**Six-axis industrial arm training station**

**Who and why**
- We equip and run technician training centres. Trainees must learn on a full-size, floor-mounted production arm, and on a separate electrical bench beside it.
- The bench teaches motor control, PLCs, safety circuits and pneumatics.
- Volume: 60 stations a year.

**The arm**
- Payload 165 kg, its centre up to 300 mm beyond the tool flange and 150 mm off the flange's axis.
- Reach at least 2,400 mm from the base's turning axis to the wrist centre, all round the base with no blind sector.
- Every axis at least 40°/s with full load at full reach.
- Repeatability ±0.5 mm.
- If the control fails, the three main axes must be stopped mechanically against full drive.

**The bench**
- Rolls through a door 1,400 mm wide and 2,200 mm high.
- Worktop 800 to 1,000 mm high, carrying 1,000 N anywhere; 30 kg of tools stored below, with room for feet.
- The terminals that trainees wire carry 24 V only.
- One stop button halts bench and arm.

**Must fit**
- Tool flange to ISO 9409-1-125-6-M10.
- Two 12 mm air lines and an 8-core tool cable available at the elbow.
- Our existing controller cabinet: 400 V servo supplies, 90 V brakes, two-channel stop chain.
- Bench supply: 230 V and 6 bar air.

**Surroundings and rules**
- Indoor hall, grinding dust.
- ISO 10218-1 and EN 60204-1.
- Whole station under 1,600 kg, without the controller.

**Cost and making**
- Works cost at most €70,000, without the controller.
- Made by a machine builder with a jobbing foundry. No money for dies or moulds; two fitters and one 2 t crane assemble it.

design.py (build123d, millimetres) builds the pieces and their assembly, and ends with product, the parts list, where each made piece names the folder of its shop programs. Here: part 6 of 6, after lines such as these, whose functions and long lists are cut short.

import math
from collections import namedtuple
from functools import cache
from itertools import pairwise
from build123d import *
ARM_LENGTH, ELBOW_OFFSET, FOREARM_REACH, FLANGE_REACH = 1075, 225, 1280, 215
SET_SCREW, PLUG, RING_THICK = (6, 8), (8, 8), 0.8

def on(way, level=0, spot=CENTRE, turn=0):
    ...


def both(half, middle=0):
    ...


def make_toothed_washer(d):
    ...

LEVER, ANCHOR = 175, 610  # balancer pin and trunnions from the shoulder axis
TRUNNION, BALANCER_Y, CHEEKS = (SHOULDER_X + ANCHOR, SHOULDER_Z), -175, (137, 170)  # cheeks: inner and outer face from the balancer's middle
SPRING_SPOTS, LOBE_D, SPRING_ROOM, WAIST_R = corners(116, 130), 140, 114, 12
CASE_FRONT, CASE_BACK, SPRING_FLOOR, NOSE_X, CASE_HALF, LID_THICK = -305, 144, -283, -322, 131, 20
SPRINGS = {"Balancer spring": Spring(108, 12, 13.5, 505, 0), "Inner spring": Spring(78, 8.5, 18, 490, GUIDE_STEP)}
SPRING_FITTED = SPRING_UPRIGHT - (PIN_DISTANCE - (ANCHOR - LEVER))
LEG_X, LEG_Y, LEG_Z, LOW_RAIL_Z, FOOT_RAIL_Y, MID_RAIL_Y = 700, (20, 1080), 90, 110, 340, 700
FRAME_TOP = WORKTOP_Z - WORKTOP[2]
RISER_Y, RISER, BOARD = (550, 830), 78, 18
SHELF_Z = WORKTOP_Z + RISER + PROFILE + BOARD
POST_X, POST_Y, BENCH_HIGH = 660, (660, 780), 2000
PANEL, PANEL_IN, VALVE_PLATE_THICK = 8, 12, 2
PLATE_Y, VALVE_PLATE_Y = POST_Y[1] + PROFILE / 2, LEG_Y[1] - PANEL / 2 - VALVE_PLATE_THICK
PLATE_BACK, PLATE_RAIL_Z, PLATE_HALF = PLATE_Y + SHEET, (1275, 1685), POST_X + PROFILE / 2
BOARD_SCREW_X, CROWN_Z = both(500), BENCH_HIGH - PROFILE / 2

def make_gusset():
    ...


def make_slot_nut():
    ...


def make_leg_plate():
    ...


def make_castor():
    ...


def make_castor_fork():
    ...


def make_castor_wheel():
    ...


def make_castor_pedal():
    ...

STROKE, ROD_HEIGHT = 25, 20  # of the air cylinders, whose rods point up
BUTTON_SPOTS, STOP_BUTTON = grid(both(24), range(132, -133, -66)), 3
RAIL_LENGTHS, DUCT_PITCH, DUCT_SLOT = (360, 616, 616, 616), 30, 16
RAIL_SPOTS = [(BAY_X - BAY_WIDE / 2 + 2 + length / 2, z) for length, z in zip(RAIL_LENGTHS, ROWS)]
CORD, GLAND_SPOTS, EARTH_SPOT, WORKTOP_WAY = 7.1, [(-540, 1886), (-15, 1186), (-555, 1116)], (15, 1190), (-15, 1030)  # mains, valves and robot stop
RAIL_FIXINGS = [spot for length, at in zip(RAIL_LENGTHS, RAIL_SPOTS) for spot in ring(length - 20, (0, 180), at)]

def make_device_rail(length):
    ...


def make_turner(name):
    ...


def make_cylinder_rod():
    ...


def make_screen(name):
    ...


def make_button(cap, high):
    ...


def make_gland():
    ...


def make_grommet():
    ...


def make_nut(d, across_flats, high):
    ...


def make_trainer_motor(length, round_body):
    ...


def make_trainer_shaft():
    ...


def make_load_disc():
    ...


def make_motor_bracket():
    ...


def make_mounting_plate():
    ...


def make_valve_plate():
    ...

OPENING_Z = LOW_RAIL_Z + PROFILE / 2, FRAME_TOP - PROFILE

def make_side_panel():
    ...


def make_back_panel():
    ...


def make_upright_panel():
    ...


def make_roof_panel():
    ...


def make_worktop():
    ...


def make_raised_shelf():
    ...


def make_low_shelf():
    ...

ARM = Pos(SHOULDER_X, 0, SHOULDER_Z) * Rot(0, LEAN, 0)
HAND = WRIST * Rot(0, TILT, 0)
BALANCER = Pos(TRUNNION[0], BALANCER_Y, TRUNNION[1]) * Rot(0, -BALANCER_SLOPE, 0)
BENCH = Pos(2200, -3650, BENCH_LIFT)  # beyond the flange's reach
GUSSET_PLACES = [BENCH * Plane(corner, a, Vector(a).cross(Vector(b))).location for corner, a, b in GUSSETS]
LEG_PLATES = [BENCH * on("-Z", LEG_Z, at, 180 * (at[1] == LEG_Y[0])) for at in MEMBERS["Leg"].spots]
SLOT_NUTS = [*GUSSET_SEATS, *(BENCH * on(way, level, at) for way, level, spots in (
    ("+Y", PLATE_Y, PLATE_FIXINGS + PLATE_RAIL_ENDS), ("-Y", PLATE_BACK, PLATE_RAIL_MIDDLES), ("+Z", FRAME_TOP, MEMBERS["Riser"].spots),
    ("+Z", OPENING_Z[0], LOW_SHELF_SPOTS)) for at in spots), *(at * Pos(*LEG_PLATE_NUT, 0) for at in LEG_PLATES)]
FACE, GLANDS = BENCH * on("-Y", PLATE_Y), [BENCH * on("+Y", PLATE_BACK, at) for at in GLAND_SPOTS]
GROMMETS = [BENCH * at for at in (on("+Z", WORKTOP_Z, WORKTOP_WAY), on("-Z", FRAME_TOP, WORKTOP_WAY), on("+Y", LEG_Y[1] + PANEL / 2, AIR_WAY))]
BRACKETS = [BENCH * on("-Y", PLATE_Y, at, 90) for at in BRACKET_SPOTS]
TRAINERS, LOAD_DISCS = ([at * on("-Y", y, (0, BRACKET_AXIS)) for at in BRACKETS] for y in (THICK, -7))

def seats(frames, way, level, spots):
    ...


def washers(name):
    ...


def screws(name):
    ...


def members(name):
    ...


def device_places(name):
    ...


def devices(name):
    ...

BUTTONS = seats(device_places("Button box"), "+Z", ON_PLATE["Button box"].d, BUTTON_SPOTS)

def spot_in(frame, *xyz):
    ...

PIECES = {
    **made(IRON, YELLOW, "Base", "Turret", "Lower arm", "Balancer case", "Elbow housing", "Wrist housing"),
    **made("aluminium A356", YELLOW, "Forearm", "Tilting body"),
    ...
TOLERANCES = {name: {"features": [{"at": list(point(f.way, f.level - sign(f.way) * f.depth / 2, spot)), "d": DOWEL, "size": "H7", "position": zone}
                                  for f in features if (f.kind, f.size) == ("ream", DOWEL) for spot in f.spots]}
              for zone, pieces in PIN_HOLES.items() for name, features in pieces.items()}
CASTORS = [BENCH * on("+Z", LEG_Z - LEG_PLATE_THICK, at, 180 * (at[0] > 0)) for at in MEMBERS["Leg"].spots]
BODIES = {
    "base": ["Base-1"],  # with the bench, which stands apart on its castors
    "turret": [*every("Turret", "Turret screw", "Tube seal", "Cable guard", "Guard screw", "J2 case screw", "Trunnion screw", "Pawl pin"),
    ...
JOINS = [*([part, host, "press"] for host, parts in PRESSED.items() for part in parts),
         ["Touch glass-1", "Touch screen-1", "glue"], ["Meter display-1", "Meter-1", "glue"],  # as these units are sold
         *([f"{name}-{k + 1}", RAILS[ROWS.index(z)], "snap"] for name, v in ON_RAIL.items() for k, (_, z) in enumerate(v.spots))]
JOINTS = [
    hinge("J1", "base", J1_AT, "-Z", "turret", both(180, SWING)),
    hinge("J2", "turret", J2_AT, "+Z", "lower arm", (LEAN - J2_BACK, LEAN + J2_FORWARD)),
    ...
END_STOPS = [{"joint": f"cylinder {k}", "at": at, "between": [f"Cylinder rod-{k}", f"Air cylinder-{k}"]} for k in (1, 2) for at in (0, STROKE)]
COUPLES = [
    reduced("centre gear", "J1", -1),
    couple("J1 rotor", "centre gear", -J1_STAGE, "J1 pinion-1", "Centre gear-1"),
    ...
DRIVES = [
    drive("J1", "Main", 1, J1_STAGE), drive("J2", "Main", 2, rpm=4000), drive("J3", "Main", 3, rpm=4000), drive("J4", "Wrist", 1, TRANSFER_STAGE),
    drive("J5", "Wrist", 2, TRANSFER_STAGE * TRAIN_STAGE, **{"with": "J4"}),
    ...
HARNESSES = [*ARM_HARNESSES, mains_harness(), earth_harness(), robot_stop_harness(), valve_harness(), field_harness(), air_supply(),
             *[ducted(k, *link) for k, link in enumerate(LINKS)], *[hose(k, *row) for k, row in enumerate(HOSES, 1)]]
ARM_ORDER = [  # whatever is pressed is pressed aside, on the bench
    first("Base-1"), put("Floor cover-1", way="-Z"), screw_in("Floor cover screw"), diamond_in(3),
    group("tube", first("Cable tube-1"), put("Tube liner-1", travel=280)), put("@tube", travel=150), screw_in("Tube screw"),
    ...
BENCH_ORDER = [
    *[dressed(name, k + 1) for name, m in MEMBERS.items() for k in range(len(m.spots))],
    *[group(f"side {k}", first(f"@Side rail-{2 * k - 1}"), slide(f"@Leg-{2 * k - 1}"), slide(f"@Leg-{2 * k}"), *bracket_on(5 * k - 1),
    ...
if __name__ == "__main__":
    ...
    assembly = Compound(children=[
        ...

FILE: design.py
        *members("Plate rail"),  # Plate rail
        *[at * make_gusset() for at in GUSSET_PLACES],  # Corner bracket
        *[at * make_slot_nut() for at in SLOT_NUTS],  # Slot nut
        *[at * make_castor() for at in CASTORS],  # Castor
        *[at * make_castor_fork() for at in CASTORS],  # Castor fork
        *[at * make_castor_wheel() for at in CASTORS],  # Castor wheel
        *[at * make_castor_pedal() for at in CASTORS],  # Castor pedal
        *[at * make_leg_plate() for at in LEG_PLATES],  # Leg plate
        *[BENCH * on("+X", x - PANEL / 2) * make_side_panel() for x in both(LEG_X)],  # Side panel
        BENCH * on("-Y", LEG_Y[1] + PANEL / 2) * make_back_panel(),  # Back panel-1
        *[BENCH * on("+X", x - PANEL / 2) * make_upright_panel() for x in both(POST_X)],  # Upright panel
        BENCH * Pos(0, 0, CROWN_Z - PANEL / 2) * make_roof_panel(),  # Roof panel-1
        BENCH * Pos(0, 0, FRAME_TOP) * make_worktop(),  # Worktop-1
        BENCH * Pos(0, 0, SHELF_Z - BOARD) * make_raised_shelf(),  # Raised shelf-1
        BENCH * Pos(0, 0, OPENING_Z[0]) * make_low_shelf(),  # Low shelf-1
        BENCH * on("-Y", PLATE_BACK) * make_mounting_plate(),  # Mounting plate-1
        BENCH * on("-Y", VALVE_PLATE_Y + VALVE_PLATE_THICK) * make_valve_plate(),  # Valve plate-1
        BENCH * on("-Y", PLATE_Y, RAIL_SPOTS[0]) * make_device_rail(RAIL_LENGTHS[0]),  # Short device rail-1
        *[at * make_device_rail(RAIL_LENGTHS[1]) for at in seats(BENCH, "-Y", PLATE_Y, RAIL_SPOTS[1:])],  # Device rail
        *devices("Main switch"),  # Main switch
        *devices("Breaker"),  # Breaker
        *devices("Earth terminal"),  # Earth terminal
        *devices("Fuse holder"),  # Fuse holder
        *devices("Safety relay"),  # Safety relay
        *devices("Power supply"),  # Power supply
        *devices("Contactor"),  # Contactor
        *devices("Interface module"),  # Interface module
        *devices("PLC"),  # PLC
        *devices("Relay"),  # Relay
        *devices("Terminal strip"),  # Terminal strip
        *devices("Row duct"),  # Row duct
        *devices("Side duct"),  # Side duct
        *devices("Servo drive"),  # Servo drive
        *devices("Inverter"),  # Inverter
        *devices("Button box"),  # Button box
        *devices("Induction motor"),  # Induction motor
        *devices("Meter"),  # Meter
        *devices("Touch screen"),  # Touch screen
        *devices("Air regulator"),  # Air regulator
        *devices("Solenoid valve"),  # Solenoid valve
        *devices("Air valve"),  # Air valve
        *devices("Flow control"),  # Flow control
        *devices("Air cylinder"),  # Air cylinder
        *devices("Air manifold"),  # Air manifold
        *devices("Lead hook"),  # Lead hook
        *[at * make_turner("Valve knob") for at in device_places("Air valve")],  # Valve knob
        *[at * make_turner("Flow knob") for at in device_places("Flow control")],  # Flow knob
        *[at * make_turner("Induction rotor") for at in device_places("Induction motor")],  # Induction rotor
        *[at * make_cylinder_rod() for at in device_places("Air cylinder")],  # Cylinder rod
        device_places("Touch screen")[0] * make_screen("Touch screen"),  # Touch glass-1
        device_places("Meter")[0] * make_screen("Meter"),  # Meter display-1
        *[at * make_button(26, 14) for k, at in enumerate(BUTTONS) if k != STOP_BUTTON],  # Push button
        BUTTONS[STOP_BUTTON] * make_button(38, 26),  # Stop button-1
        *[at * make_motor_bracket() for at in BRACKETS],  # Motor bracket
        TRAINERS[0] * make_trainer_motor(140, False),  # Trainer servo-1
        TRAINERS[0] * make_trainer_shaft(),  # Trainer servo shaft-1
        TRAINERS[1] * make_trainer_motor(215, True),  # Trainer gear motor-1
        TRAINERS[1] * make_trainer_shaft(),  # Trainer gear motor shaft-1
        *[at * make_load_disc() for at in LOAD_DISCS],  # Load disc
        *[at * make_grommet() for at in GROMMETS],  # Grommet
        *[at * make_gland() for at in GLANDS],  # Cable gland
        *[FACE * Pos(at) * make_nut(16, 20, 4) for at in GLAND_SPOTS],  # Gland nut
        FACE * Pos(EARTH_SPOT) * make_toothed_washer(4),  # Toothed washer-1
        *[FACE * Pos(*EARTH_SPOT, z) * make_nut(4, 7, 3.2) for z in (RING_THICK, 3.2 + 2 * RING_THICK)],  # Earth nut
        *[FACE * Pos(*at, 1) * make_nut(4, 7, 3.2) for at in RAIL_FIXINGS],  # Rail nut
        *screws("Tube screw"),  # Tube screw
        *screws("J1 output screw"),  # J1 output screw
        *screws("Centre gear screw"),  # Centre gear screw
        *screws("Turret screw"),  # Turret screw
        *screws("J1 stop screw"),  # J1 stop screw
        *screws("Floor cover screw"),  # Floor cover screw
        *screws("Box lid screw"),  # Box lid screw
        *screws("Connector plate screw"),  # Connector plate screw
        *screws("Inlet screw"),  # Inlet screw
        *screws("Base earth screw"),  # Base earth screw
        *screws("Battery screw"),  # Battery screw
        *screws("Board screw"),  # Board screw
        *screws("Hatch screw"),  # Hatch screw
        *screws("Saddle screw"),  # Saddle screw
        *screws("Short saddle screw"),  # Short saddle screw
        *screws("Guard screw"),  # Guard screw
        *screws("Main motor screw"),  # Main motor screw
        *screws("J2 case screw"),  # J2 case screw
        *screws("J2 output screw"),  # J2 output screw
        *screws("Stop screw"),  # Stop screw
        *screws("Trunnion screw"),  # Trunnion screw
        *screws("Rod pin screw"),  # Rod pin screw
        *screws("Balancer lid screw"),  # Balancer lid screw
        *screws("J3 case screw"),  # J3 case screw
        *screws("J3 output screw"),  # J3 output screw
        *screws("Motor plate screw"),  # Motor plate screw
        *screws("Wrist motor screw"),  # Wrist motor screw
        *screws("J6 motor screw"),  # J6 motor screw
        *screws("Clamp plate screw"),  # Clamp plate screw
        *screws("Forearm screw"),  # Forearm screw
        *screws("Bell screw"),  # Bell screw
        *screws("J4 output screw"),  # J4 output screw
        *screws("J5 case screw"),  # J5 case screw
        *screws("J5 output screw"),  # J5 output screw
        *screws("Gear cover screw"),  # Gear cover screw
        *screws("Tilt cover screw"),  # Tilt cover screw
        *screws("J6 case screw"),  # J6 case screw
        *screws("Flange screw"),  # Flange screw
        *screws("Slot screw"),  # Slot screw
        *screws("Leg plate screw"),  # Leg plate screw
        *screws("Leg rail screw"),  # Leg rail screw
        *screws("Castor screw"),  # Castor screw
        *screws("Gusset screw"),  # Gusset screw
        *screws("Riser screw"),  # Riser screw
        *screws("Post screw"),  # Post screw
        *screws("Worktop screw"),  # Worktop screw
        *screws("Low shelf screw"),  # Low shelf screw
        *screws("Mounting plate screw"),  # Mounting plate screw
        *screws("Plate rail screw"),  # Plate rail screw
        *screws("Device screw"),  # Device screw
        *screws("Earth screw"),  # Earth screw
        *screws("Valve screw"),  # Valve screw
        *screws("Rail screw"),  # Rail screw
        *screws("Trainer motor screw"),  # Trainer motor screw
        *screws("Pinion screw"),  # Pinion screw
        *screws("Wrist pinion screw"),  # Wrist pinion screw
        *screws("Outlet screw"),  # Outlet screw
        *washers("Forearm"),  # Forearm washer
        *washers("Bell"),  # Bell washer
        *washers("J4 output"),  # J4 output washer
        *washers("J5 output"),  # J5 output washer
        *washers("Low shelf"),  # Low shelf washer
    ])

    product = {
        "name": "Six-axis industrial arm training station",
        "yearly": 60,
        "pieces": PIECES,
        "bodies": BODIES,
        "joins": JOINS,
        "tolerances": TOLERANCES,
        "joints": JOINTS,
        "loops": [{"between": ["balancer rod", "lower arm"], "at": spot_in(ARM, LEVER, BALANCER_Y, 0), "axis": [0, 1, 0]}],
        "couples": COUPLES,
        "stops": END_STOPS,
        "followers": [{"joint": "pawl", "between": ["Stop pawl-1", "J1 stop-1"], "pushed": True}],
        "springs": [{"copy": f"{name}-{k + 1}", "from": ["balancer", spot_in(BALANCER, SPRING_FLOOR + s.step, *at)],
                     "to": ["balancer rod", spot_in(BALANCER, SPRING_FLOOR + SPRING_FITTED - s.step, *at)]}
                    for name, s in SPRINGS.items() for k, at in enumerate(SPRING_SPOTS)],
        "drives": DRIVES,
        "tools": [{"on": "Tool flange-1", "at": spot_in(HAND, -FLANGE_REACH, 0, 0), "payload_kg": 165}],
        "harnesses": HARNESSES,
        "order": ARM_ORDER + BENCH_ORDER,
        "show": [
            {"move": {"J1": -35, "J2": 65, "J3": 25, "J5": -112}, "seconds": 1.5},
            {"move": {"J2": 35, "J3": 25, "J6": 180, "cylinder 1": STROKE}, "seconds": 1},
            {"move": {"J1": 60, "J4": 180, "J5": 24, "J6": 360}, "seconds": 1.5},
            {"move": {"J2": 70, "J3": 30, "cylinder 1": 0, "cylinder 2": STROKE}, "seconds": 1},
            {"move": {"J1": 0, "J2": 0, "J3": 0, "J4": 0, "J5": 0, "J6": 0, "cylinder 2": 0,
                      "servo disc": 720, "gear motor disc": 360, "induction rotor": 720}, "seconds": 2},
        ],
        "carries": [{"on": ["Worktop-1"], "newtons": 1000}],
        "stands": False,  # the arm is bolted down; the bench stands by itself, to a slope of over 20 degrees
        "mounted": ["Base-1"],
        # 1,170 kg for the arm, and an estimated 215 kg for the bench: 35 kg more than is entered here
        "spec": {"grams": 1350000, "mates": [["Tool flange-1", "PCD 125"]]},
    }
